Office fit-out firms ask for a height-adjustable desk for people who alternate between sitting and standing. Many of their rooms have no floor sockets, so the desk must work without mains power or batteries. One seated or standing person changes the height, with the screen and books left in place. The height must be free to choose, not in steps, and must stay where it is left. The user needs open knee room. Whatever works the adjustment must not stay in the way between changes.

The desk lives in dry, heated offices and is adjusted about four times a day for ten years, without servicing. It stands beside fixed desks 720 mm high and must come down to their level.

The maker is a steel-furniture works that will build 20,000 a year. It can pay for tooling on small parts, but buys tube in stock sizes and tolerances. Final assembly is by semi-skilled staff.

| Need | Target or limit |
|---|---|
| Worktop | at least 1,050 x 700 mm |
| Space taken, in use, over everything | at most 1,350 x 1,050 mm |
| Lowest height | 720 mm or less |
| Travel | at least 400 mm |
| Load raised and lowered | 50 kg, centred up to 200 mm off the middle |
| Hand force at that load | at most 40 N |
| Time for 400 mm | at most 2 min |
| Sinking under load | at most 1 mm in 24 h |
| Difference between the top's ends | at most 3 mm |
| Free rock of the top, front to back, fully up | at most 3 mm |
| Hand force held against either end of travel | 130 N without damage |
| Clear width between legs | at least 800 mm |
| Top and structure above the knees | at most 75 mm deep |
| Uneven floor | 5 mm taken up |
| Mass | at most 45 kg |
| Works cost | €120 |

## Design

## What hands, knees and floor ask

I design for 600 N on the top, a fifth above the 50 kg asked. The moving half of the desk adds an estimated 280 N, so the drive lifts 880 N.

- **Load to one side:** with legs 992 mm apart and the load 200 mm off centre, one leg takes (496 + 200)/992 = 70% of it. With half the desk's own weight that is 560 N.
- **Load to the front:** 600 N x 0.2 m = 120 N m, or 60 N m a leg.
- **Speed:** 400 mm in 120 s at one turn a second needs at least 3.3 mm a turn.
- **Abuse:** I size the gears for 150 N on the handle at a stop, and the nut for the 130 N asked.

## Ways to raise 880 N with 40 N

| Choice | Alternative | Why it loses |
|---|---|---|
| Crank and screws | Gas springs | The load varies by 490 N; a spring set midway leaves 245 N for the hand |
| One crank, linked legs | A crank on each leg | Each turn out of step tilts the top by 4 mm |
| 4 mm lead | 3 mm | 133 turns for 400 mm, over 2 min |
| 4 mm lead | 8 mm, two starts | Lead angle 9.0°, above the 7.1° friction angle: the top sinks unless braked, and the crank then takes 26 N x tan 16.1°/tan 11.6° + 11 N for the brake = 47 N |
| Graded plastic guides | One guide size | Stock tube scatters; the loosest pair would rock about 16 mm |
| Bar under the top | Brace between the feet | It crosses the knee room |

## A screw that climbs and, with enough friction, stays put

Each leg has a Tr18 x 4 screw. It hangs from a gear housing at the top and stands in a fixed nut. The lead angle is atan(4/(π x 16)) = 4.5°. Greased at a friction of 0.12, the thread's friction angle is 7.1°, so at that friction the thread holds by itself.

The thread torque is 880 N x 8 mm x tan 11.6° = 1.45 N m, or 14 N at a 105 mm crank. Gears, bearings and guides bring this to an estimated 19 N, and 26 N with the load off centre.

The nut has 30 mm of thread, about 750 mm² of flank. Even with all 880 N on one nut that is 1.2 MPa. Moulded acetal yields at about 65 MPa, so it bears the load; its wear over ten years has still to be tested. Bronze would cost more. The nut's square flange centres it in the inner tube and stops it from turning. A 28 mm tube carries it down to the base plate.

Both stops act between screw and nut: the spindle's collar meets the nut's rim at the bottom, and a washer on the screw's tip meets its underside at the top. The stop force therefore never pulls on the housing.

## Keeping both ends level

Crank and link cross at right angles, as do link and screws, so I use three pairs of mitre gears, all 1:1. Three mitre gears meshing round one point would lock, so the input pair sits 70 mm inboard of the right leg. In both legs the link's gear sits on the same side of the screw, so the legs rise together. All six gears are alike, as are all six housing halves, which saves tooling. Four gears slide on 8 mm hexagon rods and two sit on the screws' spindles; each housing keeps its own pair in mesh.

## Telescoping in stock tube

The outer tube is 60 x 60 x 2 and the inner 50 x 50 x 2, which leaves 3 mm a side. The larger tube goes uppermost, so the open mouth faces down and spills run past it.

A lowest height of 700 mm leaves 20 mm below the neighbouring desks. The 627 mm inner tube then ends 4 mm under the leg head. At 1,180 mm the tubes still overlap by 120 mm, with the guides' centres 101 mm apart. Fully down, 26 mm stays open above the foot for a finger.

Each coated pair is gauged and takes one of seven grades of glide and mouth bush, 0.1 mm apart. With 0.05 mm of play a side the top rocks 4 x 0.05 x 623/101 = 1.2 mm. At 0.1 mm it rocks 2.5 mm.

## Stiffness above the knees

A 4 mm channel on each leg and a 2 mm crossbar between them form one beam, with the link running inside. It ends 38 mm below the board. Side brackets 490 mm long carry the top front to back. The levellers stand 332 mm either side of the leg, outside the 200 mm load offset.

## A handle that goes away

The crank swings past the front edge, so it needs finger room when used and none when parked. Its hexagon stub slides in the crank tube, with one click parked and one 30 mm out. That leaves 34 mm between arm and edge. Pulled further, it comes off.

## Pieces and processes at 20,000 a year

| Pieces | Material | Process, and what it asks |
|---|---|---|
| Top; edge bands | MDF; ABS | Routed; extruded strip with butt corners |
| Leg tubes; feet, nut tubes | S355; S235 | Stock tube, sawn; leg tubes and feet drilled, nut tubes beaded |
| Leg heads, side brackets; crossbar | S235; DC01 | Progressive die; one thickness a piece |
| Base plates, anchors | S235 | Blanked, tapped after welding |
| Lead screws | C45 | Rolled on 16 mm bar |
| Spindles | 23MnB4 | Cold-headed, hardened; shanks 0.1 mm under their bores |
| Mitre gears | 42CrMo4 | Metal injection moulded, 48 HRC |
| Housing halves | Zinc | Die-cast, 1° draft |
| Lead nuts | Acetal | Moulded, thread cut |
| Glides, bushes, screw guides | Acetal | Moulded; room beside gates |
| Rods, crank stub | C45 | Drawn hexagon, sawn and pointed |
| Link tube; crank tube | 6063-T6; 6061-T6 | Extruded, cut |
| Collars | Sintered steel | Pressed, tapped |
| Crank arm | A380 | Die-cast, socket broached |
| Crank holder; foot caps | PA6-GF30; ABS | Moulded |
| Grip and cap, leveller pads | PP | Moulded; pads over their studs |

Welded steel is powder-coated before any plastic goes in, except the nut tube with its anchor, which is zinc-plated.

## Bought parts

Thrust bearings 51100, screws, washers, weld and clinch nuts, spring pins, the ball plunger and the grip's shoulder screw are all standard.

## Order of assembly

1. Weld base plates into inner tubes and heads to outer tubes; coat.
2. Pin the spindle to its screw; add nut, stop washer, guide and nut tube. Close the greased housing round the gears.
3. Gauge the tubes and press in the glides. Fix the drive to the head, nest the tubes, snap in the mouth bush, screw the nut tube to the base plate and bolt on the foot.
4. Screw the input gearbox to the right head, set both legs to equal height, then join them by link and crossbar.
5. Bolt on the side brackets, then fit the top and the crank.

## Check against the brief

| Target | Verdict |
|---|---|
| Worktop | Met: 1,200 x 800 mm |
| Space in use | Met: 1,200 x 925 mm, crank drawn out |
| Lowest height; travel | Met: 700 mm; 480 mm |
| 50 kg load; hand force | To be tested; estimate 26 N off centre, at least 31 N with the brake named below |
| Time | Met at one turn a second: 100 s |
| Sinking | Missed: not assured by the thread alone; to be tested with the brake named below |
| Ends level | To be tested; both legs geared 1:1 |
| Rock | To be tested; 1.2 to 2.5 mm by calculation |
| 130 N at a stop | Met by calculation down to a thread friction of 0.05: 57 MPa on the nut, which yields at about 65; to be tested |
| Between legs; depth over knees | Met: 932 mm; 63 mm |
| Adjustment out of the way | Met: the crank comes off |
| Uneven floor | Met: 8.5 mm with the nut fully engaged |
| Ten years without servicing | To be tested |
| Mass | To be weighed; estimate 40 kg, of which the top is about 18 |
| Cost | Not costed; served by stock tube, acetal nuts, repeated gears and housings |
| No mains or batteries; height without steps | Met: hand crank and plain screws |
| Semi-skilled assembly | Not shown: gauging the tubes and setting the legs level must be tried with such staff |

Trade-offs I accept, except where I name a change or a question:

- **Holding rests on friction.** The thread alone needs at least 4/(π x 16) x cos 15° = 0.077, and greased acetal can run lower. The 24 h test must use the production grease. A loaded top could sink onto someone's legs, so the link needs a dry friction brake of more than 880 N x 4 mm/2π = 0.56 N m, which adds at least 5 N at the crank. Its lining, spring and place on the link have still to be worked out: it must stay above that torque through ten years of wear, and add no more than the 40 - 26 = 14 N that the hand force leaves.
- **There is no slip clutch.** At 150 N the gear roots see an estimated 785 MPa against a yield of about 1,250. If one leg stops first at the top, 130 N puts about 4.8 kN on its nut. At a friction of 0.05 it becomes 130 N x 105 mm/(8 mm x tan 7.5° + 0.05 x 10.2 mm) = 8.7 kN. The 23 mm stop washer spreads this over 152 mm², which makes 57 MPa, below acetal's yield of about 65. A 21 mm washer would bear on 92 mm² and reach 73 MPa already at a friction of 0.077. The rim at the lower stop bears on as much as the 23 mm washer. At a friction of 0.12, a stop met with 130 N takes about 70 N to free. The brief allows 40 N for moving the loaded desk, so this stays open: either a slip clutch has to be worked out, or the buyer must say whether that limit covers freeing a stop.
- **Screw and nut are gauged as a pair,** because the nut's root is cut at 18 mm and clears only crests rolled to 17.7 to 17.9.
- **The bracket bolts end level with the outer tube's bore.** A long one may graze a glide in the lowest 25 mm of travel. Before release they need a thin washer under the head, not in the model yet, that keeps the longest inside the wall.

To the buyer: the model that follows doesn't have the brake or the bracket bolts' washers yet. Both hold up its release: without the brake the top may come down unasked, and without the washers a long bolt may graze a glide. Please also say whether the 40 N limit covers freeing a stop.

design.py (build123d, millimetres) builds the pieces and their assembly, and ends with product, the parts list, where each made piece names the folder of its shop programs. Part 1 of 2:

FILE: design.py
"""Hand-crank sit-stand desk: crank, three mitre pairs, a hexagon link and a lead screw in each leg."""
from math import acos, cos, pi, radians, sin, sqrt, tan

from build123d import *


UP = (Align.CENTER, Align.CENTER, Align.MIN)
DOWN = (Align.CENTER, Align.CENTER, Align.MAX)
HANGING = (Align.CENTER, Align.MAX)
DRAFT, POINT = 0.6, 0.3  # degrees; height of a drill's point over its diameter
RUN_PLAY, PRESS, POM_PRESS = 0.3, 0.08, 0.18  # on a diameter
GATE_ROOM = 0.9  # left free beside a moulding's gate, whose vestige stands up to 0.5 proud
M3, M4, M5, M6, M8 = 3, 4, 5, 6, 8
M3_HOLE, M6_HOLE = 3.4, 6.6  # ISO 273 clearance holes
CATCH_D, CATCH_BITE, CATCH_ROOT, CATCH_RAMP = 3.5, 0.6, 0.5, 25  # catches of the plugs in their tubes

# Top
TOP_W, TOP_D, TOP_T, HEIGHT = 1200, 800, 25, 915
BAND_T, BAND_BEVEL = 2, 0.7
LOWEST, HIGHEST = 700, 1180
PILOT_D, PILOT_DEPTH, BOARD_SCREW_HOLE = 3.5, 20, 5.5
UNDER = HEIGHT - TOP_T

# Feet
FOOT_W, FOOT_H, FOOT_L, FOOT_Z, TUBE_R = 60, 30, 690, 10, 4
LEVELLER_Y, PAD_D, PAD_H, PAD_RIBS = 332, 43, 9, 14
CAP_L, CAP_BULGE = 24, (15, 4)
FOOT_WALL, FOOT_BOLTS, KEY_HOLE, CAP_CATCH_X = 2.5, 32, 12, 13
WELD_NUT_HOLE, NUT_PILOT_H = 10.5, 0.9  # for a DIN 929 M8 weld nut
PAD_WALL, PAD_HUB, PAD_BOSS, STUD_Z = 3, 20, 13, 7.5
CAP_WALL, PLUG_L, PLUG_WALL, PLUG_PLAY, PLUG_NOTCH, RIB_R, RIB_L = 3, 18, 1.6, 0.4, 20, 0.5, 13
FOOT_TOP = FOOT_Z + FOOT_H
FOOT_BOLT_HOLES = [(x * FOOT_BOLTS / 2, y * FOOT_BOLTS / 2) for x in (-1, 1) for y in (-1, 1)]

# Legs
LEG_X, OUTER, INNER, CATCH_Y, CATCH_Z = 496, 60, 50, 23, 5
OUTER_L = 600
INNER_L, TUBE_WALL, ROD_NOTCH = 627, 2, 12  # as long as the lowest height allows; 120 of overlap at full height
TUBE_PLAY, SEAM_W = 1, 14  # for the scatter of a tube's bore, and the lane left free for its weld seam
BASE_T, BASE_PLAY, BASE_BEVEL, BASE_LANE, ANCHOR_SINK = 6, 0.3, 2.5, 6, 13.6  # the weld lies in the bevel; countersink for ISO 10642 M6
# Each pair of coated tubes is gauged, and takes the grade of glide and mouth bush that leaves this play a side
GLIDE_PLAY, GRADES = 0.05, (-0.3, -0.2, -0.1, 0, 0.1, 0.2, 0.3)
GLIDE_W, GLIDE_H, BRIDGE_H, BRIDGE_T, LUG_D, LUG_L, LUG_PITCH = 40, 18, 6, 1.8, 6, 1.8, 27
MOUTH_H, MOUTH_WALL, MOUTH_COLLAR, LAND_W = 20, 1.6, 1, 12
TONGUE_W, TONGUE_L, TONGUE_SLOT = 3.6, 14, 1
BASE_SIDE = INNER - 2 * TUBE_WALL - BASE_PLAY
NUT_SIDE, MOUTH_SIDE = (tube - 2 * TUBE_WALL - TUBE_PLAY for tube in (INNER, OUTER))
GLIDE_T, GLIDE_Z = (OUTER - INNER) / 2 - TUBE_WALL - GLIDE_PLAY, INNER_L - GLIDE_H / 2

# Leg heads and crossbar
HEAD_T, HEAD_H, HEAD_L, HEAD_NECK, HEAD_PLAY = 4, 38, 270, 52, 0.5
HEAD_FIX = [(-122, -16), (-122, 16)]
WING_W, WING_DROP = 112, 9  # the end flange widens under its bend
PEG_D, PEG_H, PEG_HOLE, PEGS = 6, 2, 6.3, [(-48, -15), (48, -15)]  # they key the side bracket; the coat takes up the play
BAR_T, BAR_H, BAR_L, BAR_W = 2, 34, 700, OUTER
BAR_BOLT_X, BAR_BOLT_DROP, BAR_SLOT = (255, 325), 23, 20
CLINCH_HOLE = 8.7  # for an M6 self-clinching nut
HEAD_W, HEAD_END = OUTER + 2 * HEAD_T + HEAD_PLAY, OUTER / 2 + HEAD_T
HEAD_SHOULDER = OUTER / 2 - 2 * HEAD_T
MOUTH_Z = UNDER - 2 * HEAD_T - OUTER_L

# Side brackets
SIDE_T, SIDE_H, SIDE_L, SIDE_BEVEL = 2, 40, 490, 15
SIDE_BOLT_Y, SIDE_BOLT_DROP = (-20, 20), 30
SIDE_HOLE_D, SIDE_HOLES = 5, [(s * y, drop) for s in (-1, 1) for y, drop in ((23, 21.5), (225, 33.5))]
SIDE_FLANGE, SIDE_CORNER, SIDE_FIX_X, SIDE_FIX_Y = 26, 5, 16, (-220, -75, 75, 220)

# Mitre gears, measured from the apex. Each is held in mesh by its own housing, and the rods slide through them
MODULE, TEETH, FACE_W, BACKLASH, PRESSURE, ROOT_R = 1.75, 14, 6, 0.2, 20, 0.4
GEAR_D, GEAR_FRONT, GEAR_HEEL, GEAR_BACK, BACK_D, HUB_END, HUB_D = 26, 8.6, 13.5, 14, 19, 20.7, 12
HEX, SOCKET, LEAD_IN = 8, 8.1, 1  # EN 10278 drawn hexagon bar and its sockets
AXIS_DROP = 19
AXIS_Z, AXIS_LOW = UNDER - AXIS_DROP, LOWEST - TOP_T - AXIS_DROP
NOTCH_Z = AXIS_LOW - FOOT_TOP - ROD_NOTCH / 2

# Gear housings, measured from the apex and packed with lithium grease for life
THRUST_BORE, THRUST_D, THRUST_H, THRUST_RING = 10, 24, 9, 2.5  # ISO 104 thrust ball bearing 51100
CASE_IN, CASE_OUT, CASE_END, CASE_WALL, CASE_ROOM, CASE_NOSE, CASE_DRAFT = 14.8, 21, 25, 2.2, 13.5, 28, 1
BOLT_X, BOLT_Z, CASE_BOSS, ARM_BOSS = 18.5, 11.5, 7, 21
CASE_TAPS, CASE_BOLTS = ([(s * way * BOLT_X, s * BOLT_Z) for s in (-1, 1)] for way in (1, -1))
DOWEL_D, DOWEL_L, DOWEL_X, DOWEL_Z = 2.5, 2, 11, -18.5
EAR_Y, EAR_W, EAR_H, EAR_SINK = 10.5, 7, 7, 6.9  # countersink for ISO 10642 M3
BUSH_D, BUSH_FLANGE_D, BUSH_FLANGE_T, BUSH_CONE, HUB_PLAY, END_PLAY, PASS_HOLE = 15, 20, 1.5, 20, 0.2, 0.05, 12
CASE_HALF, BUSH_FACE = AXIS_DROP - HEAD_T, GEAR_BACK + END_PLAY

# Lead screws and nuts: ISO 2904 Tr18 x 4. Greased (friction 0.12), the lead angle of 4.5 degrees holds against a
# friction angle of 7.1, and 600 N on the top take about 19 N at the grip
SCREW_D, LEAD, SCREW_BAR, GEAR_TAP, STOP_TAP, STOP_T, SEAT_D, SEAT_L = 18, 4, 16, 12, 15, 4, 10, 15
SPINDLE_D, SPINDLE_TOP = THRUST_BORE - 0.1, GEAR_FRONT - 0.2  # slips into bearing and screw as headed, hardened and phosphated
SPINDLE_COLLAR_D, SPINDLE_COLLAR, SPINDLE_POINT, SHANK_L = 24, 3.5, 0.7, 14
FLANK_PLAY = 0.2  # the nut's groove is so much wider than the basic profile; the screw's crests are rolled 0.1 to 0.3 under size
NUT_L, NUT_RIM, NUT_RIM_D, NUT_FLANGE, NUT_TUBE_D, ANCHOR_RECESS = 45, 15, 25, 3, 28, 4
CRIMP, CRIMP_DROP = 0.8, 12  # depth of the bead that is rolled into the nut tube, and its place under the tube's end
STOP_HEAD_D, GUIDE_H, GUIDE_WALL, GUIDE_PLAY = 12.85, 7, 1.6, 0.6  # the guide is pressed on an ISO 4762 M8 head of 12.73 to 13, drawn at mid-size
SHOULDER = CASE_OUT + THRUST_H
SCREW_TOP = SHOULDER + SPINDLE_COLLAR
CROSS_PIN_D, CROSS_PIN_Z = 4, SCREW_TOP + SHANK_L / 2
NUT_D = NUT_TUBE_D - 2 * TUBE_WALL
ANCHOR_D = NUT_D - RUN_PLAY
GUIDE_FLAT = NUT_D / 2 - GATE_ROOM  # the guide's gate lies on a flat, clear of the nut tube
NUT_TOP = AXIS_LOW - SCREW_TOP  # fully down, the spindle's collar sits on the nut
SCREW_END = HIGHEST - TOP_T - AXIS_DROP - NUT_TOP + NUT_L  # fully up, the washer meets the nut
NUT_TUBE_L = NUT_TOP - NUT_RIM - NUT_FLANGE - FOOT_TOP - BASE_T
THREAD_L = SCREW_END - SCREW_TOP - SHANK_L

# Link and crank
SLEEVE_D, SLEEVE_L, COLLAR_D, COLLAR_L = 12, 168, 24, 12
CRANK_X, CRANK_R, ARM_Y, ARM_W, ARM_T, ARM_EDGE = 426, 105, -413, 18, 9, 2.5
HOLDER_Y, HOLDER_W, HOLDER_L, HOLDER_T, HOLDER_BODY, HOLDER_RINGS = -397, 54, 52, 3, 20, (31, 28)
GRIP_D, GRIP_L, GRIP_CAP_T, GRIP_GAP = 22, 75, 3, 0.5
ROD_L, ROD_END, ROD_POINT, LINK_L, SLEEVE_HEX = 300, LEG_X + OUTER / 2 - TUBE_WALL - 1, 1.5, 540, 8.25
STUB_L, PULL = 90, 30  # the crank clicks in parked, and drawn out clear of the fingers for use; beyond that it comes off
PLUNGER_D, PLUNGER_L, PLUNGER_SEAT, PLUNGER_Z, BALL_D, BALL_STROKE, CLICK_D = 4, 5, 5.5, 83, 3, 0.8, 2.5
ARM_WALL, ARM_HUB, ARM_FLOOR, ARM_GRUB = 4, 16, 5, 12
HOLDER_CUP, HOLDER_CORE, HOLDER_LIP, HOLDER_FIX = 23, 15, 10, [(-19, 22), (19, 22)]
GRIP_WALL, GRIP_BORE, GRIP_RIB, SPIGOT_L, SPIGOT_WALL = 2.2, 17, 1.6, 6, 1.6
BEAD_D, BEAD_R, BEAD_L = 17.6, 0.8, 6  # the cap's two snap beads, rounded so that it can be prised off
PIN_D, PIN_L, PIN_THREAD, WASHER_T = 8, 40, 11, 3  # ISO 7379 shoulder screw on a DIN 7349 washer
SLEEVE_Y, STUB_Y = HOLDER_Y + HOLDER_T + RUN_PLAY, ARM_Y + ARM_FLOOR
CLICKS = [STUB_Y + PLUNGER_Z - SLEEVE_Y - out for out in (0, PULL)]
GRIP_END_D = GRIP_D - 2 * GRIP_L * tan(radians(DRAFT))

# Board screws as x, y and the thickness that they pass through
BOARD_FIX = [(s * (LEG_X + HEAD_END + SIDE_FIX_X), y, SIDE_T) for s in (-1, 1) for y in SIDE_FIX_Y]
BOARD_FIX += [(s * (LEG_X + x), y, HEAD_T) for s in (-1, 1) for x, y in HEAD_FIX]
BOARD_FIX += [(CRANK_X + x, HOLDER_Y + y, HOLDER_T) for x, y in HOLDER_FIX]
PILOTS = [(x, y) for x, y, _ in BOARD_FIX]
EAR_HOLES = [(0, EAR_Y), (0, -EAR_Y)]
CRANK_CASE_HOLES = [(CRANK_X - LEG_X + x, z) for x, z in CASE_BOLTS]


def hexagon(flats):
    with BuildSketch() as section:
        RegularPolygon(flats / 2, 6, major_radius=False)
    return section.sketch


def blind_hole(d, depth):
    Cylinder(d / 2, depth, align=DOWN, mode=Mode.SUBTRACT)


def drill_point(d):
    Cone(0, d / 2, POINT * d, align=DOWN, mode=Mode.SUBTRACT)


def box_section(width, height, wall=TUBE_WALL):
    with BuildSketch() as section:
        RectangleRounded(width, height, TUBE_R)
        offset(amount=-wall, mode=Mode.SUBTRACT)
    return section.sketch


def catch(root=CATCH_ROOT):
    """A peg that rises through z = 0 into a hole of the tube, with its lead-in toward -x."""
    ramp = Plane((-CATCH_D / 2, 0, -root), z_dir=(-sin(radians(CATCH_RAMP)), 0, cos(radians(CATCH_RAMP))))
    with BuildPart() as peg:
        with Locations((0, 0, CATCH_BITE)):
            Cylinder((CATCH_D - RUN_PLAY) / 2, CATCH_BITE + root, align=DOWN)
        split(bisect_by=ramp, keep=Keep.BOTTOM)
    return peg.part


def channel(width, height, sheet):
    """A channel hanging from its web, bent at a radius of one thickness."""
    with BuildSketch() as section:
        with Locations((0, -height)):
            RectangleRounded(width, 2 * height, 2 * sheet)
            RectangleRounded(width - 2 * sheet, 2 * (height - sheet), sheet, mode=Mode.SUBTRACT)
        Rectangle(width, height, align=HANGING, mode=Mode.INTERSECT)
    return section.sketch


def make_top():
    with BuildPart() as top:
        Box(TOP_W - 2 * BAND_T, TOP_D - 2 * BAND_T, TOP_T, align=UP)
        with Locations(*PILOTS):
            Cylinder(PILOT_D / 2, PILOT_DEPTH, align=UP, mode=Mode.SUBTRACT)
    return top.part


def make_band(length):
    with BuildPart() as band:
        with BuildSketch(Plane.YZ) as section:
            Rectangle(BAND_T, TOP_T, align=Align.MIN)
            chamfer(section.vertices().group_by(Axis.X)[-1], BAND_BEVEL)
        extrude(amount=length / 2, both=True)
    return band.part


def make_long_band():
    return make_band(TOP_W)


def make_short_band():
    return make_band(TOP_D - 2 * BAND_T)


def make_foot():
    with BuildPart() as foot:
        with BuildSketch(Plane.XZ):
            add(box_section(FOOT_W, FOOT_H, FOOT_WALL))
        extrude(amount=FOOT_L / 2, both=True)
        with Locations(*FOOT_BOLT_HOLES):  # bolts and room for their key
            Hole(M6_HOLE / 2)
            blind_hole(KEY_HOLE, FOOT_H)
        with GridLocations(0, 2 * LEVELLER_Y, 1, 2):  # for the weld nuts and the caps' catches
            blind_hole(WELD_NUT_HOLE, FOOT_H)
            with GridLocations(2 * CAP_CATCH_X, 0, 2, 1):
                blind_hole(CATCH_D, FOOT_H)
    return foot.part


def make_foot_cap():  # origin in the middle of the tube's end, nose toward -y
    bore_w, bore_h, half = FOOT_W - 2 * FOOT_WALL, FOOT_H - 2 * FOOT_WALL, FOOT_H / 2
    with BuildSketch(Plane.YZ) as nose:
        with BuildLine():
            ThreePointArc((0, half), (-CAP_BULGE[0], CAP_BULGE[1]), (-CAP_L, -half))
            Polyline((-CAP_L, -half), (-CAP_L, -FOOT_H), (FOOT_H, -FOOT_H), (FOOT_H, half), (0, half))
        make_face()
    with BuildPart() as hollow:
        with BuildSketch(Plane.XZ.offset(-PLUG_L)):
            RectangleRounded(bore_w - 2 * PLUG_WALL, bore_h - 2 * PLUG_WALL, 1)
        extrude(amount=PLUG_L + CAP_L, taper=DRAFT)
        extrude(offset(nose.sketch, -CAP_WALL, mode=Mode.PRIVATE), FOOT_W, both=True, mode=Mode.INTERSECT)
    with BuildPart() as cap:
        with BuildSketch(Plane.XZ):
            Rectangle(FOOT_W, FOOT_H)
        extrude(amount=CAP_L, taper=DRAFT)
        extrude(nose.sketch, FOOT_W, both=True, mode=Mode.INTERSECT)
        sides = cap.faces().sort_by(Axis.X)
        fillet([e for e in sides[0].edges() + sides[-1].edges() if e.center().Y < -1], TUBE_R)
        with BuildSketch(Plane.XZ):  # plug
            RectangleRounded(bore_w - PLUG_PLAY, bore_h - PLUG_PLAY, TUBE_R - FOOT_WALL)
        extrude(amount=-PLUG_L, taper=DRAFT)
        with BuildSketch(Plane.XZ):  # crush ribs
            with GridLocations(bore_w - PLUG_NOTCH, bore_h + PRESS - 2 * RIB_R, 2, 2):
                Circle(RIB_R)
            with GridLocations(bore_w + PRESS - 2 * RIB_R, bore_h / 2, 2, 2):
                Circle(RIB_R)
        extrude(amount=-RIB_L)
        add(hollow.part, mode=Mode.SUBTRACT)
        with BuildSketch(Plane.XZ):  # clears the weld nut
            Rectangle(PLUG_NOTCH, half, align=HANGING)
        extrude(amount=-PLUG_L, taper=-1, mode=Mode.SUBTRACT)
        with Locations(Plane((0, FOOT_L / 2 - LEVELLER_Y, -bore_h / 2), x_dir=(0, -1, 0), z_dir=(0, 0, -1))):
            with GridLocations(0, 2 * CAP_CATCH_X, 1, 2):  # on the notch's springy edges
                add(catch())
    return cap.part


def make_stud():
    with BuildPart() as stud:
        extrude(hexagon(13), 5.3)
        Cylinder(M8 / 2, 20, align=DOWN)
    return stud.part


def make_leveller_pad():
    with BuildPart() as pad:
        with BuildSketch(Plane.XY.offset(PAD_H)):
            Circle(PAD_D / 2)
        extrude(amount=-PAD_H, taper=1)
        with BuildSketch(Plane.XY.offset(PAD_H)):
            with PolarLocations(PAD_D / 2, PAD_RIBS):
                Rectangle(PAD_WALL, PAD_WALL)
        extrude(amount=-PAD_H, taper=1)
        with BuildSketch():  # cored from below
            Circle(PAD_D / 2 - PAD_WALL)
            Circle(PAD_HUB / 2, mode=Mode.SUBTRACT)
        extrude(amount=PAD_H - PAD_WALL, taper=1, mode=Mode.SUBTRACT)
        fillet(pad.faces().filter_by(Axis.Z).sort_by(Axis.Z)[-2].edges(), 1)
        with Locations((0, 0, PAD_H)):  # seats under the foot
            Cylinder(PAD_BOSS / 2, FOOT_Z - PAD_H, align=UP)
        with Locations(Pos(0, 0, STUD_Z) * Rot(180, 0, 0)):
            add(make_stud(), mode=Mode.SUBTRACT)
    return pad.part


def make_inner_tube():
    with BuildPart() as tube:
        extrude(box_section(INNER, INNER), INNER_L)
        with Locations(Plane.XZ, Plane.YZ), Locations((0, GLIDE_Z)), GridLocations(LUG_PITCH, 0, 2, 1):  # for the glides' lugs
            Cylinder(LUG_D / 2, INNER, mode=Mode.SUBTRACT)
        with Locations((0, 0, NOTCH_Z)):  # takes the link when fully down
            Box(INNER, ROD_NOTCH, GLIDE_H, align=UP, mode=Mode.SUBTRACT)
    return tube.part


def make_base_plate():
    with BuildPart() as plate:
        Box(BASE_SIDE, BASE_SIDE, BASE_T, align=UP)
        chamfer(plate.edges().group_by(Axis.Z)[0], BASE_BEVEL)
        with BuildSketch():
            RectangleRounded(BASE_SIDE, BASE_SIDE, BASE_T)  # clear of the corners, so that a tight tube's walls can give
            with PolarLocations(BASE_SIDE / 2, 4):  # lanes for the tube's seam
                Rectangle(TUBE_PLAY, BASE_LANE, mode=Mode.SUBTRACT)
        extrude(amount=BASE_T, mode=Mode.INTERSECT)
        with Locations(*FOOT_BOLT_HOLES):
            Hole(M6 / 2)
        with Locations(Rot(180, 0, 0)):
            CounterSinkHole(M6_HOLE / 2, ANCHOR_SINK / 2, counter_sink_angle=90)
    return plate.part


def make_glide(grade=0):  # two greased lands beside the corners, bridged under the link and clear of the seam
    land = (GLIDE_W - SEAM_W) / 2
    with BuildPart() as glide:
        with GridLocations(SEAM_W + land, 0, 2, 1):
            Box(land, GLIDE_H, GLIDE_T + grade, align=UP)
        chamfer(glide.edges().group_by(Axis.Z)[-1], 0.8)
        with BuildSketch():
            with Locations((0, -GLIDE_H / 2)):
                Rectangle(GLIDE_W, BRIDGE_H, align=HANGING)
        extrude(amount=BRIDGE_T)
        with GridLocations(LUG_PITCH, 0, 2, 1):
            Cylinder((LUG_D + POM_PRESS) / 2, LUG_L, align=DOWN)
            Hole(LUG_D / 4)
    return glide.part


def make_outer_tube():
    with BuildPart() as tube:
        extrude(box_section(OUTER, OUTER), OUTER_L)
        with Locations(Plane.YZ):
            with Locations((-CATCH_Y, CATCH_Z)):
                blind_hole(CATCH_D, OUTER)
            with Locations((0, AXIS_Z - MOUTH_Z)):  # passes the link
                blind_hole(PASS_HOLE, OUTER)
        with Locations(Plane.YZ.offset(OUTER / 2)):
            with Locations((CATCH_Y, CATCH_Z)):
                Hole(CATCH_D / 2, TUBE_WALL)
            with Locations(*[(y, UNDER - SIDE_BOLT_DROP - MOUTH_Z) for y in SIDE_BOLT_Y]):  # one thread of 6 with the head's flange
                Hole(M6 / 2, TUBE_WALL)
    return tube.part


def tongue_window():
    """Frees a tongue that hangs from the top of the mouth bush and carries its catch."""
    with BuildPart() as window:
        with BuildSketch(Plane.YZ.offset(INNER / 2 + TUBE_PLAY / 2)):
            with Locations((CATCH_Y, CATCH_Z - CATCH_D / 2 + TONGUE_L)):
                Rectangle(TONGUE_W + 2 * TONGUE_SLOT, TONGUE_L + TONGUE_SLOT, align=HANGING)
                Rectangle(TONGUE_W, TONGUE_L, align=HANGING, mode=Mode.SUBTRACT)
        extrude(amount=2 * MOUTH_WALL)
    return window.part

def make_mouth_bush(grade=0, lean=0):
    """Eight lands of even thickness fill the gap between the tubes, which press them upright; the wall between them floats."""
    bore, inside = OUTER / 2 - TUBE_WALL, MOUTH_SIDE - 2 * MOUTH_WALL
    with BuildSketch(Plane.XY.offset(MOUTH_H / 2)) as back:
        RectangleRounded(MOUTH_SIDE, MOUTH_SIDE, TUBE_R - TUBE_WALL + 0.5)
        with PolarLocations(bore, 4), GridLocations(0, SEAM_W + LAND_W, 1, 2):
            Rectangle(MOUTH_WALL, LAND_W, align=(Align.MAX, Align.CENTER))
    with BuildSketch(Plane.XY.offset(MOUTH_H / 2)) as room:
        RectangleRounded(inside, inside, 1)
        with PolarLocations(bore - GLIDE_T - grade, 4), GridLocations(0, SEAM_W + LAND_W, 1, 2):
            Rectangle(MOUTH_WALL, LAND_W, align=(Align.MIN, Align.CENTER), mode=Mode.SUBTRACT)
    with BuildPart() as bush:
        with BuildSketch():  # the collar bears on the tube's end and closes the gap
            RectangleRounded(OUTER - TUBE_WALL, OUTER - TUBE_WALL, TUBE_R - TUBE_WALL / 2)
        extrude(amount=-MOUTH_COLLAR)
        for section, mode, below in ((back, Mode.ADD, 0), (room, Mode.SUBTRACT, MOUTH_COLLAR)):
            extrude(section.sketch, MOUTH_H / 2, taper=lean, mode=mode)
            extrude(section.sketch, -MOUTH_H / 2 - below, taper=-lean, mode=mode)
        chamfer(bush.faces().sort_by(Axis.Z)[-1].outer_wire().edges(), 0.3)
        with PolarLocations(0, 2):
            add(tongue_window(), mode=Mode.SUBTRACT)
            with Locations(Pos(bore, CATCH_Y, CATCH_Z) * Rot(0, 90, 0)):
                add(catch(CATCH_ROOT + RUN_PLAY))
    return bush.part

def make_leg_head():
    with BuildPart() as head:
        with BuildSketch(Plane.YZ.offset(-HEAD_L)):
            add(channel(HEAD_W, HEAD_H, HEAD_T))
        extrude(amount=HEAD_L + HEAD_SHOULDER)
        with BuildSketch(Plane.XZ):
            add(channel(2 * HEAD_END, HEAD_H, HEAD_T))
            split(bisect_by=Plane.YZ)
        extrude(amount=HEAD_NECK / 2, both=True)
        with BuildSketch(Plane.YZ.offset(HEAD_END)):
            with Locations((0, -WING_DROP)):
                Rectangle(WING_W, HEAD_H - WING_DROP, align=HANGING)
        extrude(amount=-HEAD_T)
        for face, mode in ((HEAD_END, Mode.ADD), (HEAD_END - HEAD_T, Mode.SUBTRACT)):  # half-sheared pegs
            with Locations(Plane.YZ.offset(face)), Locations(*PEGS):
                Cylinder(PEG_D / 2, PEG_H, align=UP, mode=mode)
        with Locations(*HEAD_FIX):
            Hole(BOARD_SCREW_HOLE / 2, HEAD_T)
        with Locations(*EAR_HOLES, *CRANK_CASE_HOLES):
            CounterSinkHole(M3_HOLE / 2, EAR_SINK / 2, HEAD_T, counter_sink_angle=90)
        with Locations(Plane.YZ.offset(HEAD_END)), Locations(*[(y, -SIDE_BOLT_DROP) for y in SIDE_BOLT_Y]):
            Hole(M6 / 2, HEAD_T)
        with Locations(Plane.XZ.offset(HEAD_W / 2)), Locations((CRANK_X - LEG_X, -AXIS_DROP)):
            Hole(PASS_HOLE / 2, HEAD_T)
        with BuildSketch(Plane.XZ):
            with Locations(*[(x - LEG_X, -BAR_BOLT_DROP) for x in BAR_BOLT_X]):
                SlotCenterToCenter(BAR_SLOT, M6_HOLE)
        extrude(amount=HEAD_W, both=True, mode=Mode.SUBTRACT)
    return head.part


def make_crossbar():
    bolts = [(s * x, HEAD_T - BAR_BOLT_DROP) for s in (-1, 1) for x in BAR_BOLT_X]
    with BuildPart() as bar:
        with BuildSketch(Plane.YZ):
            add(channel(BAR_W, BAR_H, BAR_T))
        extrude(amount=BAR_L / 2, both=True)
        with PolarLocations(0, 2), Locations(Plane.XZ.offset(BAR_W / 2)), Locations(*bolts):
            Hole(CLINCH_HOLE / 2, BAR_T)
    return bar.part


def make_side_bracket():
    with BuildPart() as bracket:
        with BuildSketch(Plane.XZ):
            with Locations((SIDE_FLANGE, 0)):
                add(channel(2 * SIDE_FLANGE, SIDE_H, SIDE_T))
            split(bisect_by=Plane.YZ.offset(SIDE_FLANGE), keep=Keep.BOTTOM)
        extrude(amount=SIDE_L / 2, both=True)
        chamfer(bracket.edges().filter_by(Axis.X).group_by(Axis.Z)[0], SIDE_BEVEL)
        chamfer(bracket.edges().filter_by(Axis.Z).group_by(Axis.X)[-1], SIDE_CORNER)
        with Locations(*[(SIDE_FIX_X, y) for y in SIDE_FIX_Y]):
            Hole(BOARD_SCREW_HOLE / 2, SIDE_T)
        with Locations(Plane.YZ):
            with Locations(*[(y, -SIDE_BOLT_DROP) for y in SIDE_BOLT_Y]):
                Hole(M6_HOLE / 2)
            with Locations(*[(y, -drop) for y, drop in SIDE_HOLES]):
                Hole(SIDE_HOLE_D / 2)
            with Locations(*PEGS):
                Hole(PEG_HOLE / 2)
    return bracket.part


def socket(start, end):
    """The room for a hexagon rod from z = -start down to -end, with a lead-in at each mouth."""
    with BuildPart() as room:
        with BuildSketch(Plane.XY.offset(-start)):
            add(hexagon(SOCKET))
        extrude(amount=start - end)
        with Locations((0, 0, -start), Pos(0, 0, -end) * Rot(180, 0, 0)):
            Cone(HEX / 2, HEX / 2 + LEAD_IN, LEAD_IN, align=DOWN)
    return room.part


def make_mitre_gear():  # apex at the origin; a plain shoulder behind the teeth takes their thrust
    cone = MODULE * TEETH / sqrt(2)  # cone distance, and pitch radius on the back cone
    base = cone * cos(radians(PRESSURE))

    def flank(radius):
        """A point of the involute gap, from the pitch point on the back cone."""
        roll = acos(base / max(radius, base))
        angle = (pi * MODULE + BACKLASH) / (4 * cone) + tan(roll) - roll - tan(radians(PRESSURE)) + radians(PRESSURE)
        return radius * cos(angle) - cone, radius * sin(angle)

    tip = (cone + MODULE) / (cone - MODULE)
    toe = (1 - FACE_W / cone) * (cone - MODULE) / sqrt(2)
    with BuildSketch() as gap:
        with BuildLine():
            side = ThreePointArc(flank(cone - 1.25 * MODULE), flank(cone), flank(cone + 1.2 * MODULE))
            other = mirror(side, about=Plane.XZ)
            Line(side @ 0, other @ 0)
            Line(side @ 1, other @ 1)
        make_face()
        fillet(gap.vertices().group_by(Axis.X)[0], ROOT_R)
    ray = Plane((0, 0, 0), x_dir=(1, 0, 1), z_dir=(1, 0, -1))
    with BuildPart() as cutter:
        for size in (0.55, 1.25):
            with BuildSketch(ray.offset(size * cone)):
                add(gap.sketch)
                scale(by=size, about=(0, 0, 0))
        loft(ruled=True)
    with BuildPart() as gear:
        with BuildSketch(Plane.XZ):
            Polygon((0, -GEAR_FRONT), (0, -HUB_END), (HUB_D / 2, -HUB_END), (HUB_D / 2, -GEAR_BACK), (BACK_D / 2, -GEAR_BACK),
                    (BACK_D / 2, -GEAR_HEEL), (GEAR_D / 2, -GEAR_HEEL), (GEAR_D / 2, -GEAR_D / 2 / tip), (toe * tip, -toe),
                    (toe * tip + toe - GEAR_FRONT, -GEAR_FRONT), align=None)
        revolve()
        with PolarLocations(0, TEETH):
            add(cutter.part, mode=Mode.SUBTRACT)
        add(socket(GEAR_FRONT, HUB_END), mode=Mode.SUBTRACT)
    return gear.part


def bush_body(play=0, lip=0, rim=0):
    """A bush along -z. Its flange has a conical back, which seats all round in the split casting."""
    r, flange, slope = (BUSH_D - play) / 2, BUSH_FLANGE_D / 2 + rim, tan(radians(BUSH_CONE))
    back = BUSH_FACE + BUSH_FLANGE_T - play - rim * slope
    with BuildPart() as body:
        with BuildSketch(Plane.XZ):
            Polygon((0, -BUSH_FACE), (0, -CASE_OUT), (r + lip, -CASE_OUT), (r, LEAD_IN - CASE_OUT), (r, -back - (flange - r) * slope),
                    (flange, -back), (flange, -BUSH_FACE), align=None)
        revolve()
    return body.part


def make_flange_bush():  # journal and thrust bearing of a gear
    with BuildPart() as bush:
        add(bush_body())
        Hole((HUB_D + HUB_PLAY) / 2)
    return bush.part


def make_gear_bush():  # turns with the rod and carries it opposite the gear
    with BuildPart() as bush:
        add(bush_body(HUB_PLAY, LEAD_IN))
        add(socket(BUSH_FACE, CASE_OUT), mode=Mode.SUBTRACT)
    return bush.part


def bearing_seat():
    with BuildPart() as seat:
        with BuildSketch(Plane.XY.offset(-CASE_OUT)):
            Circle((THRUST_D + HUB_PLAY) / 2)
        extrude(amount=-CASE_END, taper=-CASE_DRAFT)
    return seat.part


def gear_room():
    """Half the gear chamber, with the seats of its three bushes, which clear the gates on their rims."""
    with BuildPart() as room:
        with BuildSketch(Plane.XZ):
            with Locations((0, CASE_ROOM)):
                RectangleRounded(2 * CASE_IN, CASE_ROOM + CASE_IN, 1, align=HANGING)
            with Locations((0, CASE_HALF)):  # leaves the boss for the head screw
                Rectangle(EAR_W, EAR_H, align=HANGING, mode=Mode.SUBTRACT)
        extrude(amount=CASE_ROOM, taper=CASE_DRAFT)
        add(bush_body(rim=GATE_ROOM))
        with Locations(Rot(0, 90, 0), Rot(0, -90, 0)):
            add(bush_body(lip=LEAD_IN, rim=GATE_ROOM))
    return room.part


def make_housing_casting():
    box = CASE_IN + CASE_WALL
    with BuildPart() as half:
        with BuildSketch(Plane.XZ):
            with Locations((0, CASE_HALF)):
                Rectangle(2 * box, CASE_HALF + box, align=HANGING)
            with GridLocations(0, 2 * BOLT_Z, 1, 2):
                Rectangle(2 * BOLT_X + CASE_BOSS, CASE_BOSS)
        extrude(amount=CASE_HALF, taper=CASE_DRAFT)
        with Locations(Plane.YZ):
            Cylinder(ARM_BOSS / 2, 2 * CASE_OUT)
        with Locations((0, 0, -CASE_END)):
            Cylinder(CASE_NOSE / 2, CASE_END - CASE_IN, align=UP)
        split(bisect_by=Plane.XZ)
        add([gear_room(), bearing_seat()], mode=Mode.SUBTRACT)
        with Locations(Plane.XZ):
            with Locations((DOWEL_X, DOWEL_Z)):  # a dowel and its hole line the halves up
                Cone(DOWEL_D / 2 - 0.1, DOWEL_D / 2, DOWEL_L, align=DOWN)
            with Locations((-DOWEL_X, DOWEL_Z)):
                Cone(DOWEL_D / 2 + 0.03, DOWEL_D / 2 - 0.1, DOWEL_L + 0.5, align=UP, mode=Mode.SUBTRACT)
            with Locations(*CASE_BOLTS):
                Cone(M3_HOLE / 2 - 0.1, M3_HOLE / 2 + 0.3, CASE_HALF, align=UP, mode=Mode.SUBTRACT)
            with Locations(*CASE_TAPS):
                Cone(M3 / 2 - 0.7, M3 / 2 - 0.3, CASE_HALF, align=UP, mode=Mode.SUBTRACT)
    return half.part


def make_housing_half():  # two alike are screwed together round one mitre pair
    with BuildPart() as half:
        add(make_housing_casting())
        with Locations(Plane.XZ), Locations(*CASE_TAPS):
            Hole(M3 / 2)
        with Locations((0, -EAR_Y, CASE_HALF)):
            Hole(M3 / 2, EAR_H + 1)
    return half.part


def make_lead_screw():  # measured from the gears' apex
    with BuildPart() as screw:
        with Locations((0, 0, -SCREW_END)):
            Cylinder(SCREW_D / 2, THREAD_L, align=UP)
            Cylinder(SCREW_BAR / 2, SCREW_END - SCREW_TOP, align=UP)
        with Locations((0, 0, -SCREW_TOP)):
            blind_hole(SEAT_D, SEAT_L)
        with Locations((0, 0, -SCREW_TOP - SEAT_L)):
            drill_point(SEAT_D)
        with Locations(Plane.XZ), Locations((0, -CROSS_PIN_Z)):
            Hole(CROSS_PIN_D / 2)
        with Locations(Pos(0, 0, -SCREW_END) * Rot(180, 0, 0)):
            blind_hole(M8, STOP_TAP)
    return screw.part


def make_spindle():  # the screw's drive end, pinned into it
    with BuildPart() as spindle:
        with Locations((0, 0, -SPINDLE_TOP)):
            Cylinder(HEX / sqrt(3), CASE_OUT - SPINDLE_TOP, align=DOWN)
        chamfer(spindle.edges().sort_by(Axis.Z)[-1], SPINDLE_POINT)
        extrude(hexagon(HEX), -CASE_OUT, mode=Mode.INTERSECT)
        with Locations((0, 0, -CASE_OUT)):
            Cylinder(SPINDLE_D / 2, SCREW_TOP + SHANK_L - CASE_OUT, align=DOWN)
        with Locations((0, 0, -SHOULDER)):
            Cylinder(SPINDLE_COLLAR_D / 2, SPINDLE_COLLAR, align=DOWN)
        with Locations((0, 0, -SPINDLE_TOP)):
            blind_hole(M4, GEAR_TAP)
        with Locations(Plane.XZ), Locations((0, -CROSS_PIN_Z)):
            Hole(CROSS_PIN_D / 2)
    return spindle.part


def make_lead_nut():  # its square flange centres it in the inner tube and keeps it from turning
    with BuildPart() as nut:
        with BuildSketch(Plane.XY.offset(-NUT_RIM)):
            RectangleRounded(NUT_SIDE, NUT_SIDE, TUBE_R)
        extrude(amount=-NUT_FLANGE)
        chamfer(nut.edges().group_by(Axis.Z)[0], LEAD_IN)
        with Locations((0, 0, -NUT_RIM)), PolarLocations(NUT_SIDE / 2, 4):  # lanes for the tube's seam
            Box(2 * TUBE_PLAY, SEAM_W, NUT_FLANGE, align=DOWN, mode=Mode.SUBTRACT)
        with BuildSketch(Plane.XY.offset(-NUT_RIM)):  # the rim is the lower stop
            Circle(NUT_RIM_D / 2)
            Circle(NUT_RIM_D / 2 - NUT_FLANGE, mode=Mode.SUBTRACT)
        extrude(amount=NUT_RIM, taper=1)
        fillet(nut.edges().filter_by(GeomType.CIRCLE).filter_by(lambda e: e.radius > SCREW_D / 2 + 1).group_by(Axis.Z)[0], 1)
        with BuildSketch(Plane.XY.offset(-NUT_RIM - NUT_FLANGE)):
            Circle(ANCHOR_D / 2)
        extrude(amount=NUT_RIM + NUT_FLANGE - NUT_L, taper=1)
        with Locations((0, 0, -NUT_RIM - NUT_FLANGE - CRIMP_DROP)):
            Torus(NUT_TUBE_D / 2, CRIMP + TUBE_WALL, mode=Mode.SUBTRACT)
        Hole(SCREW_D / 2)
    return nut.part


def make_screw_guide():  # keeps the screw's free end and its washer off the nut tube
    with BuildPart() as guide:
        Cylinder((NUT_D - GUIDE_PLAY) / 2, GUIDE_H, align=DOWN)
        chamfer(guide.edges().filter_by(GeomType.CIRCLE), 0.5)
        split(bisect_by=Plane.YZ.offset(GUIDE_FLAT), keep=Keep.BOTTOM)
        with BuildSketch(Plane.XY.offset(-GUIDE_H)):
            Circle((NUT_D - GUIDE_PLAY) / 2 - GUIDE_WALL)
            split(bisect_by=Plane.YZ.offset(GUIDE_FLAT - GUIDE_WALL), keep=Keep.BOTTOM)
            Circle(STOP_HEAD_D / 2 + GUIDE_WALL, mode=Mode.SUBTRACT)
        extrude(amount=GUIDE_H - GUIDE_WALL, taper=2, mode=Mode.SUBTRACT)
        Hole((STOP_HEAD_D - POM_PRESS) / 2)
    return guide.part


def make_nut_tube():  # with the bead that is rolled into the nut's groove
    with BuildPart() as tube:
        Cylinder(NUT_TUBE_D / 2, NUT_TUBE_L, align=UP)
        Hole(NUT_D / 2)
        with Locations((0, 0, NUT_TUBE_L - CRIMP_DROP)):
            Torus(NUT_TUBE_D / 2, CRIMP + TUBE_WALL)
            Torus(NUT_TUBE_D / 2, CRIMP, mode=Mode.SUBTRACT)
        Cylinder(NUT_TUBE_D / 2, NUT_TUBE_L, align=UP, mode=Mode.INTERSECT)
    return tube.part


def make_anchor():  # welded into the nut tube, clear of its end
    with BuildPart() as anchor:
        Cylinder(ANCHOR_D / 2, BASE_T, align=UP)
        Hole(M6 / 2)
    return anchor.part


def pointed_rod(length):
    with BuildPart() as rod:
        Cylinder(HEX / sqrt(3), length, align=UP)
        chamfer(rod.edges().filter_by(GeomType.CIRCLE), ROD_POINT)
        extrude(hexagon(HEX), length, mode=Mode.INTERSECT)
    return rod.part


def make_hex_rod():
    return pointed_rod(ROD_L)


def make_crank_stub():  # slides in the crank tube
    with BuildPart() as stub:
        add(pointed_rod(STUB_L))
        with Locations(Plane.XZ.offset(HEX / 2)), Locations((0, PLUNGER_Z)):
            blind_hole(PLUNGER_D, PLUNGER_SEAT)
            with Locations((0, 0, -PLUNGER_SEAT)):
                drill_point(PLUNGER_D)
    return stub.part


def make_sleeve(length):
    with BuildPart() as sleeve:
        with BuildSketch():
            Circle(SLEEVE_D / 2)
            add(hexagon(SLEEVE_HEX), mode=Mode.SUBTRACT)
        extrude(amount=length)
    return sleeve.part


def make_link_tube():
    return make_sleeve(LINK_L)


def make_crank_tube():
    with BuildPart() as tube:
        add(make_sleeve(SLEEVE_L))
        with Locations(Plane.XZ.offset(SLEEVE_D / 2)), Locations(*[(0, z) for z in CLICKS]):  # for the plunger's ball
            Hole(CLICK_D / 2, SLEEVE_D / 2)
    return tube.part


def make_collar():
    with BuildPart() as collar:
        with BuildSketch():
            Circle(COLLAR_D / 2)
            add(hexagon(SOCKET), mode=Mode.SUBTRACT)
        extrude(amount=COLLAR_L / 2, both=True)
        with Locations(Plane.XZ):
            blind_hole(M5, COLLAR_D)
    return collar.part


def make_crank_holder():  # origin on the shaft, in the face of the web
    lean = (AXIS_DROP + HOLDER_RINGS[0] / 2) * tan(radians(DRAFT))
    with BuildPart() as holder:
        with BuildSketch(Plane.XZ):
            with Locations((0, AXIS_DROP)):
                Rectangle(HOLDER_W, HOLDER_T, align=HANGING)
            Circle(HOLDER_RINGS[0] / 2)
            make_hull()
        extrude(amount=-HOLDER_T - lean)
        draft(holder.faces().sort_by(Axis.Y)[-1], Plane.XY.offset(AXIS_DROP), -DRAFT)
        with BuildSketch(Plane.XZ):
            with Locations((0, AXIS_DROP)):
                Rectangle(HOLDER_W, HOLDER_T, align=HANGING)
            Circle(HOLDER_BODY / 2)
            Polygon((-HOLDER_BODY / 2, 0), (HOLDER_BODY / 2, 0), (HOLDER_BODY / 2 + lean, AXIS_DROP), (-HOLDER_BODY / 2 - lean, AXIS_DROP), align=None)
        extrude(amount=-HOLDER_L)
        draft(holder.faces().sort_by(Axis.Y)[-1], Plane.XY.offset(AXIS_DROP), -DRAFT)
        with BuildSketch(Plane.XY.offset(AXIS_DROP)):  # cored from above
            with Locations((0, HOLDER_L / 2)):
                RectangleRounded(HOLDER_CORE, HOLDER_L - 2 * HOLDER_T, 1)
        extrude(amount=-AXIS_DROP, taper=1, mode=Mode.SUBTRACT)
        with Locations(Plane.XZ):
            Cylinder(HOLDER_BODY / 2 - 0.5, HOLDER_L - 1, align=DOWN)
            for steps, ring in enumerate(HOLDER_RINGS, 1):
                Cylinder(ring / 2, steps * HOLDER_T, align=UP)
            Cone(HOLDER_CUP / 2, HOLDER_CUP / 2 + 0.1, 2 * HOLDER_T, align=UP, mode=Mode.SUBTRACT)
        add(holder_bore(), mode=Mode.SUBTRACT)
        with Locations(*HOLDER_FIX):
            Hole(BOARD_SCREW_HOLE / 2)
    return holder.part


def holder_bore():
    """Closest at the front, where the crank bears and a lip keeps the tube in."""
    with BuildPart() as bore:
        with BuildSketch(Plane.XZ):
            Circle(HOLDER_LIP / 2)
        extrude(amount=-HOLDER_T, taper=-DRAFT)
        with BuildSketch(Plane.XZ.offset(-HOLDER_T)):
            Circle((SLEEVE_D + RUN_PLAY) / 2)
        extrude(amount=-2 * HOLDER_L, taper=-DRAFT)
    return bore.part


def make_arm_casting():  # face on z = 0, hub toward +z, grip at +y
    with BuildPart() as arm:
        with BuildSketch(Plane.XY.offset(ARM_T)):
            SlotCenterPoint((0, CRANK_R / 2), (0, 0), ARM_W)
        extrude(amount=-ARM_T, taper=1.5)
        fillet(arm.edges().group_by(Axis.Z)[0], ARM_EDGE)
        with BuildSketch(Plane.XY.offset(ARM_T)):  # hollow back
            SlotCenterPoint((0, CRANK_R / 2), (0, ARM_W - ARM_WALL), ARM_W - 2 * ARM_WALL)
        extrude(amount=ARM_WALL - ARM_T, taper=4, mode=Mode.SUBTRACT)
        fillet(arm.faces().filter_by(Axis.Z).sort_by(Axis.Z)[1].edges(), 1)
        with BuildSketch(Plane.XY.offset(ARM_T)):
            Circle(ARM_W / 2)
        extrude(amount=ARM_HUB - ARM_T, taper=2)
        with BuildSketch(Plane.XY.offset(ARM_HUB)):  # cored pilot of the socket
            Circle(HEX / 2)
        extrude(amount=ARM_FLOOR - ARM_HUB, taper=3, mode=Mode.SUBTRACT)
    return arm.part

def make_crank_arm():
    with BuildPart() as arm:
        add(make_arm_casting())
        with BuildSketch(Plane.XY.offset(ARM_FLOOR)):
            add(hexagon(SOCKET))
        extrude(amount=ARM_HUB, mode=Mode.SUBTRACT)
        with Locations((0, 0, ARM_FLOOR)):
            drill_point(HEX)
        with Locations((0, CRANK_R)):
            Hole(M6 / 2)
        with Locations(Plane.XZ), Locations((0, ARM_GRUB)):
            Cylinder(M4 / 2, ARM_W, align=UP, mode=Mode.SUBTRACT)
    return arm.part


def make_grip():
    with BuildPart() as grip:
        Cone(GRIP_D / 2, GRIP_END_D / 2, GRIP_L, align=UP)
        chamfer(grip.edges().filter_by(GeomType.CIRCLE), 0.4)
        with BuildSketch(Plane.XY.offset(GRIP_L)):  # hollow, with six ribs that run on the pin
            Circle(GRIP_BORE / 2)
        extrude(amount=GRIP_WALL - GRIP_L, taper=DRAFT, mode=Mode.SUBTRACT)
        with BuildSketch(Plane.XY.offset(GRIP_WALL)):
            with PolarLocations(PIN_D / 2 - 0.5, 6):
                Rectangle((GRIP_BORE - PIN_D) / 2 + 1, GRIP_RIB, align=(Align.MIN, Align.CENTER))
        extrude(amount=PIN_L - 2 * GRIP_GAP - GRIP_WALL, taper=DRAFT)
        with BuildSketch():
            Circle((PIN_D + RUN_PLAY) / 2)
        extrude(amount=PIN_L, taper=-DRAFT, mode=Mode.SUBTRACT)
        with Locations((0, 0, GRIP_L - SPIGOT_L / 2)):  # groove for the cap's beads
            Torus(BEAD_D / 2 - BEAD_R, BEAD_R + 0.05, mode=Mode.SUBTRACT)
    return grip.part

def make_grip_cap():
    with BuildPart() as beads:
        Torus(BEAD_D / 2 - BEAD_R, BEAD_R)
        Box(GRIP_D, BEAD_L, SPIGOT_L, mode=Mode.INTERSECT)
    with BuildPart() as cap:
        Cylinder(GRIP_END_D / 2, GRIP_CAP_T, align=UP)
        fillet(cap.edges().sort_by(Axis.Z)[-1], 1)
        with BuildSketch():  # spigot
            Circle((GRIP_BORE - RUN_PLAY) / 2)
            Circle(GRIP_BORE / 2 - SPIGOT_WALL, mode=Mode.SUBTRACT)
        extrude(amount=-SPIGOT_L, taper=DRAFT)
        with Locations((0, 0, -SPIGOT_L / 2)):
            add(beads.part)
    return cap.part


# Bought parts
def make_screw(d, length, head_d, head_h, key):
    with BuildPart() as screw:
        Cylinder(head_d / 2, head_h, align=UP)
        Cylinder(d / 2, length, align=DOWN)
        with BuildSketch(Plane.XY.offset(head_h)):
            add(hexagon(key))
        extrude(amount=-head_h / 2, mode=Mode.SUBTRACT)
    return screw.part


def make_sunk_screw(d, length, head_d):
    with BuildPart() as screw:
        Cone(d / 2, head_d / 2, (head_d - d) / 2, align=DOWN)
        Cylinder(d / 2, length, align=DOWN)
    return screw.part


def make_grub(d, length):
    with BuildPart() as grub:
        Cylinder(d / 2, length, align=DOWN)
    return grub.part


def make_ring(bore, outside, height):
    with BuildPart() as ring:
        Cylinder(outside / 2, height, align=UP)
        Hole(bore / 2)
    return ring.part


def make_nut(d, flats, height):
    with BuildPart() as nut:
        extrude(hexagon(flats), height)
        Hole(d / 2)
    return nut.part


def make_seated_nut(body, d, pilot_d):
    """A weld or clinch nut, whose pilot sits in the sheet under z = 0."""
    with BuildPart() as nut:
        add(body)
        Cylinder(pilot_d / 2, NUT_PILOT_H, align=DOWN)
        Hole(d / 2)
    return nut.part


def make_thrust_bearing():
    """The housing ring with the caged balls; the shaft ring turns under it."""
    with BuildPart() as bearing:
        Cylinder(THRUST_D / 2, THRUST_RING, align=DOWN)
        Cylinder(THRUST_D / 2 - 1, THRUST_H - THRUST_RING, align=DOWN)
        Hole((THRUST_BORE + 1) / 2)
    return bearing.part


def make_plunger():
    with BuildPart() as plunger:
        Cylinder((PLUNGER_D + PRESS / 2) / 2, PLUNGER_L, align=DOWN)
        blind_hole(BALL_D + 0.1, BALL_D)
    return plunger.part


def make_grip_pin():
    with BuildPart() as pin:
        Cylinder(M6 / 2, PIN_THREAD, align=DOWN)
        with Locations((0, 0, PIN_L)):
            add(make_screw(PIN_D, PIN_L, 13, 5.5, 4))
    return pin.part


if __name__ == "__main__":
    FLIP, TURN = Rot(180, 0, 0), Rot(0, 0, 180)
    TO_RIGHT, TO_LEFT, TO_BACK, TO_FRONT = Rot(0, 90, 0), Rot(0, -90, 0), Rot(-90, 0, 0), Rot(90, 0, 0)
    legs = [Pos(-LEG_X, 0, 0), Pos(LEG_X, 0, 0)]
    sides = [legs[0] * TURN, legs[1]]  # +x points outward
    toes = [leg * turn for leg in legs for turn in (Rot(), TURN)]  # -y points outward
    apexes = [leg * Pos(0, 0, AXIS_Z) for leg in legs]
    shaft = Pos(CRANK_X, 0, AXIS_Z)
    cases = apexes + [shaft * TO_BACK]
    handle = shaft * Pos(0, ARM_Y - WASHER_T, -CRANK_R) * TO_FRONT
    bar_bolts = [Pos(s * x, 0, UNDER - BAR_BOLT_DROP) * way for way in (TO_FRONT, TO_BACK) for s in (-1, 1) for x in BAR_BOLT_X]
    collars = [Pos(s * (LINK_L + COLLAR_L) / 2, 0, AXIS_Z) * Rot(-60, 0, 0) * TO_LEFT for s in (-1, 1)]
    collars += [shaft * Pos(0, y, 0) * TO_BACK for y in (-(HEAD_W + COLLAR_L) / 2 - RUN_PLAY, SLEEVE_Y + SLEEVE_L + COLLAR_L / 2)]
    halves = [case * turn for case in cases for turn in (Rot(), TURN)]
    gears = [apex * Rot(0, 0, 90) for apex in apexes] + [apex * TO_LEFT for apex in apexes + [shaft]] + [shaft * TO_BACK]
    detent = shaft * Pos(0, STUB_Y + PLUNGER_Z, HEX / 2)

    long_band, short_band, foot, cap, pad = make_long_band(), make_short_band(), make_foot(), make_foot_cap(), make_leveller_pad()
    inner, base, glide, outer, mouth = make_inner_tube(), make_base_plate(), make_glide(), make_outer_tube(), make_mouth_bush()
    head, bracket, gear, bush, half = make_leg_head(), make_side_bracket(), make_mitre_gear(), make_gear_bush(), make_housing_half()
    screw, spindle, nut, nut_tube, anchor = make_lead_screw(), make_spindle(), make_lead_nut(), make_nut_tube(), make_anchor()
    rod, collar, flange_bush, guide = make_hex_rod(), make_collar(), make_flange_bush(), make_screw_guide()
    weld_nut, clinch_nut = make_seated_nut(make_nut(M8, 14, 6.5), M8, WELD_NUT_HOLE - 0.1), make_seated_nut(make_ring(M6, 11, 4), M6, CLINCH_HOLE)

    assembly = Compound(children=[
        Pos(0, 0, UNDER) * make_top(),  # Top-1
        *[turn * Pos(0, TOP_D / 2 - BAND_T, UNDER) * long_band for turn in (TURN, Rot())],  # Long band
        *[Rot(0, 0, a) * Pos(0, TOP_W / 2 - BAND_T, UNDER) * short_band for a in (90, -90)],  # Short band
        *[leg * Pos(0, 0, FOOT_Z + FOOT_H / 2) * foot for leg in legs],  # Foot
        *[toe * Pos(0, -FOOT_L / 2, FOOT_Z + FOOT_H / 2) * cap for toe in toes],  # Foot cap
        *[toe * Pos(0, -LEVELLER_Y, FOOT_Z + FOOT_WALL) * weld_nut for toe in toes],  # Weld nut
        *[toe * Pos(0, -LEVELLER_Y, 0) * pad for toe in toes],  # Leveller pad
        *[toe * Pos(0, -LEVELLER_Y, STUD_Z) * FLIP * make_stud() for toe in toes],  # Leveller stud
        *[leg * Pos(x, y, FOOT_TOP - FOOT_WALL) * FLIP * make_screw(M6, 10, 10, 6, 5) for leg in legs for x, y in FOOT_BOLT_HOLES],  # Foot bolt
        *[leg * Pos(0, 0, FOOT_TOP) * inner for leg in legs],  # Inner tube
        *[leg * Pos(0, 0, FOOT_TOP) * base for leg in legs],  # Base plate
        *[leg * Rot(0, 0, 90 * k) * Pos(0, -INNER / 2, FOOT_TOP + GLIDE_Z) * TO_FRONT * glide for leg in legs for k in range(4)],  # Glide
        *[leg * Pos(0, 0, FOOT_TOP + BASE_T) * nut_tube for leg in legs],  # Nut tube
        *[leg * Pos(0, 0, FOOT_TOP + BASE_T + ANCHOR_RECESS) * anchor for leg in legs],  # Anchor
        *[leg * Pos(0, 0, FOOT_TOP + 0.1) * FLIP * make_sunk_screw(M6, 16, 13.44) for leg in legs],  # Anchor screw
        *[leg * Pos(0, 0, NUT_TOP) * nut for leg in legs],  # Lead nut
        *[side * Pos(0, 0, MOUTH_Z) * outer for side in sides],  # Outer tube
        *[side * Pos(0, 0, MOUTH_Z) * mouth for side in sides],  # Mouth bush
        *[side * Pos(0, 0, UNDER) * head for side in sides],  # Leg head
        Pos(0, 0, UNDER - HEAD_T) * make_crossbar(),  # Crossbar-1
        *[at * Pos(0, 0, BAR_W / 2 - BAR_T) * FLIP * clinch_nut for at in bar_bolts],  # Clinch nut
        *[at * Pos(0, 0, HEAD_W / 2) * make_screw(M6, 12, 10.5, 3.3, 4) for at in bar_bolts],  # Crossbar bolt
        *[side * Pos(HEAD_END, 0, UNDER) * bracket for side in sides],  # Side bracket
        *[side * Pos(HEAD_END + SIDE_T, y, UNDER - SIDE_BOLT_DROP) * TO_RIGHT * make_screw(M6, 8, 10, 6, 5)
          for side in sides for y in SIDE_BOLT_Y],  # Bracket bolt
        *[Pos(x, y, UNDER - t) * FLIP * make_screw(4.8, 19, 9.1, 4, 3) for x, y, t in BOARD_FIX],  # Board screw
        *[at * half for at in halves],  # Housing half
        *[at * Pos(x, -CASE_HALF, z) * TO_FRONT * make_screw(M3, 25, 5.5, 3, 2.5) for at in halves[:4] + halves[5:] for x, z in CASE_BOLTS],  # Housing bolt
        *[legs[1] * Pos(x, y, UNDER - 0.1) * make_sunk_screw(M3, 30, 6.72) for x, y in CRANK_CASE_HOLES],  # Gearbox screw
        *[leg * Pos(x, y, UNDER - 0.1) * make_sunk_screw(M3, 10, 6.72) for leg in legs for x, y in EAR_HOLES],  # Head screw
        *[apex * Rot(0, 0, 90) * screw for apex in apexes],  # Lead screw
        *[apex * Rot(0, 0, 90) * spindle for apex in apexes],  # Spindle
        *[apex * Pos(SCREW_BAR / 2, 0, -CROSS_PIN_Z) * TO_LEFT * make_ring(2.4, CROSS_PIN_D, SCREW_BAR) for apex in apexes],  # Cross pin
        *[apex * Pos(0, 0, -CASE_OUT) * make_thrust_bearing() for apex in apexes],  # Thrust bearing
        *[apex * Pos(0, 0, -SHOULDER) * make_ring(THRUST_BORE, THRUST_D, THRUST_RING) for apex in apexes],  # Thrust ring
        *[apex * Pos(0, 0, -SPINDLE_TOP) * make_ring(4.3, 12, 1) for apex in apexes],  # Gear washer
        *[apex * Pos(0, 0, 1 - SPINDLE_TOP) * make_screw(M4, 10, 7.6, 2.2, 2.5) for apex in apexes],  # Gear screw
        *[apex * Pos(0, 0, -SCREW_END - STOP_T) * make_ring(8.4, 23, STOP_T) for apex in apexes],  # Stop washer
        *[apex * Pos(0, 0, -SCREW_END - STOP_T) * FLIP * make_screw(M8, 16, STOP_HEAD_D, 8, 6) for apex in apexes],  # Stop screw
        *[apex * Pos(0, 0, -SCREW_END - STOP_T) * guide for apex in apexes],  # Screw guide
        *[at * gear for at in gears],  # Mitre gear
        *[at * flange_bush for at in gears],  # Flange bush
        *[apex * TO_RIGHT * bush for apex in apexes + [shaft]],  # Gear bush
        *[turn * Pos(ROD_END, 0, AXIS_Z) * TO_LEFT * rod for turn in (TURN, Rot())],  # Hex rod
        shaft * Pos(0, ROD_POINT - GEAR_FRONT - ROD_L, 0) * TO_BACK * rod,  # Hex rod-3
        shaft * Pos(0, STUB_Y, 0) * TO_BACK * make_crank_stub(),  # Crank stub-1
        detent * make_plunger(),  # Plunger-1
        detent * Pos(0, 0, BALL_STROKE - BALL_D / 2) * Sphere(BALL_D / 2),  # Plunger ball-1
        Pos(LINK_L / 2, 0, AXIS_Z) * TO_LEFT * make_link_tube(),  # Link tube-1
        shaft * Pos(0, SLEEVE_Y, 0) * TO_BACK * make_crank_tube(),  # Crank tube-1
        *[at * collar for at in collars],  # Collar
        *[at * TO_BACK * Pos(0, 0, HEX / 2 + 6) * make_grub(M5, 6) for at in collars],  # Collar grub
        shaft * Pos(0, HOLDER_Y, 0) * make_crank_holder(),  # Crank holder-1
        shaft * Pos(0, ARM_Y, 0) * TO_BACK * make_crank_arm(),  # Crank arm-1
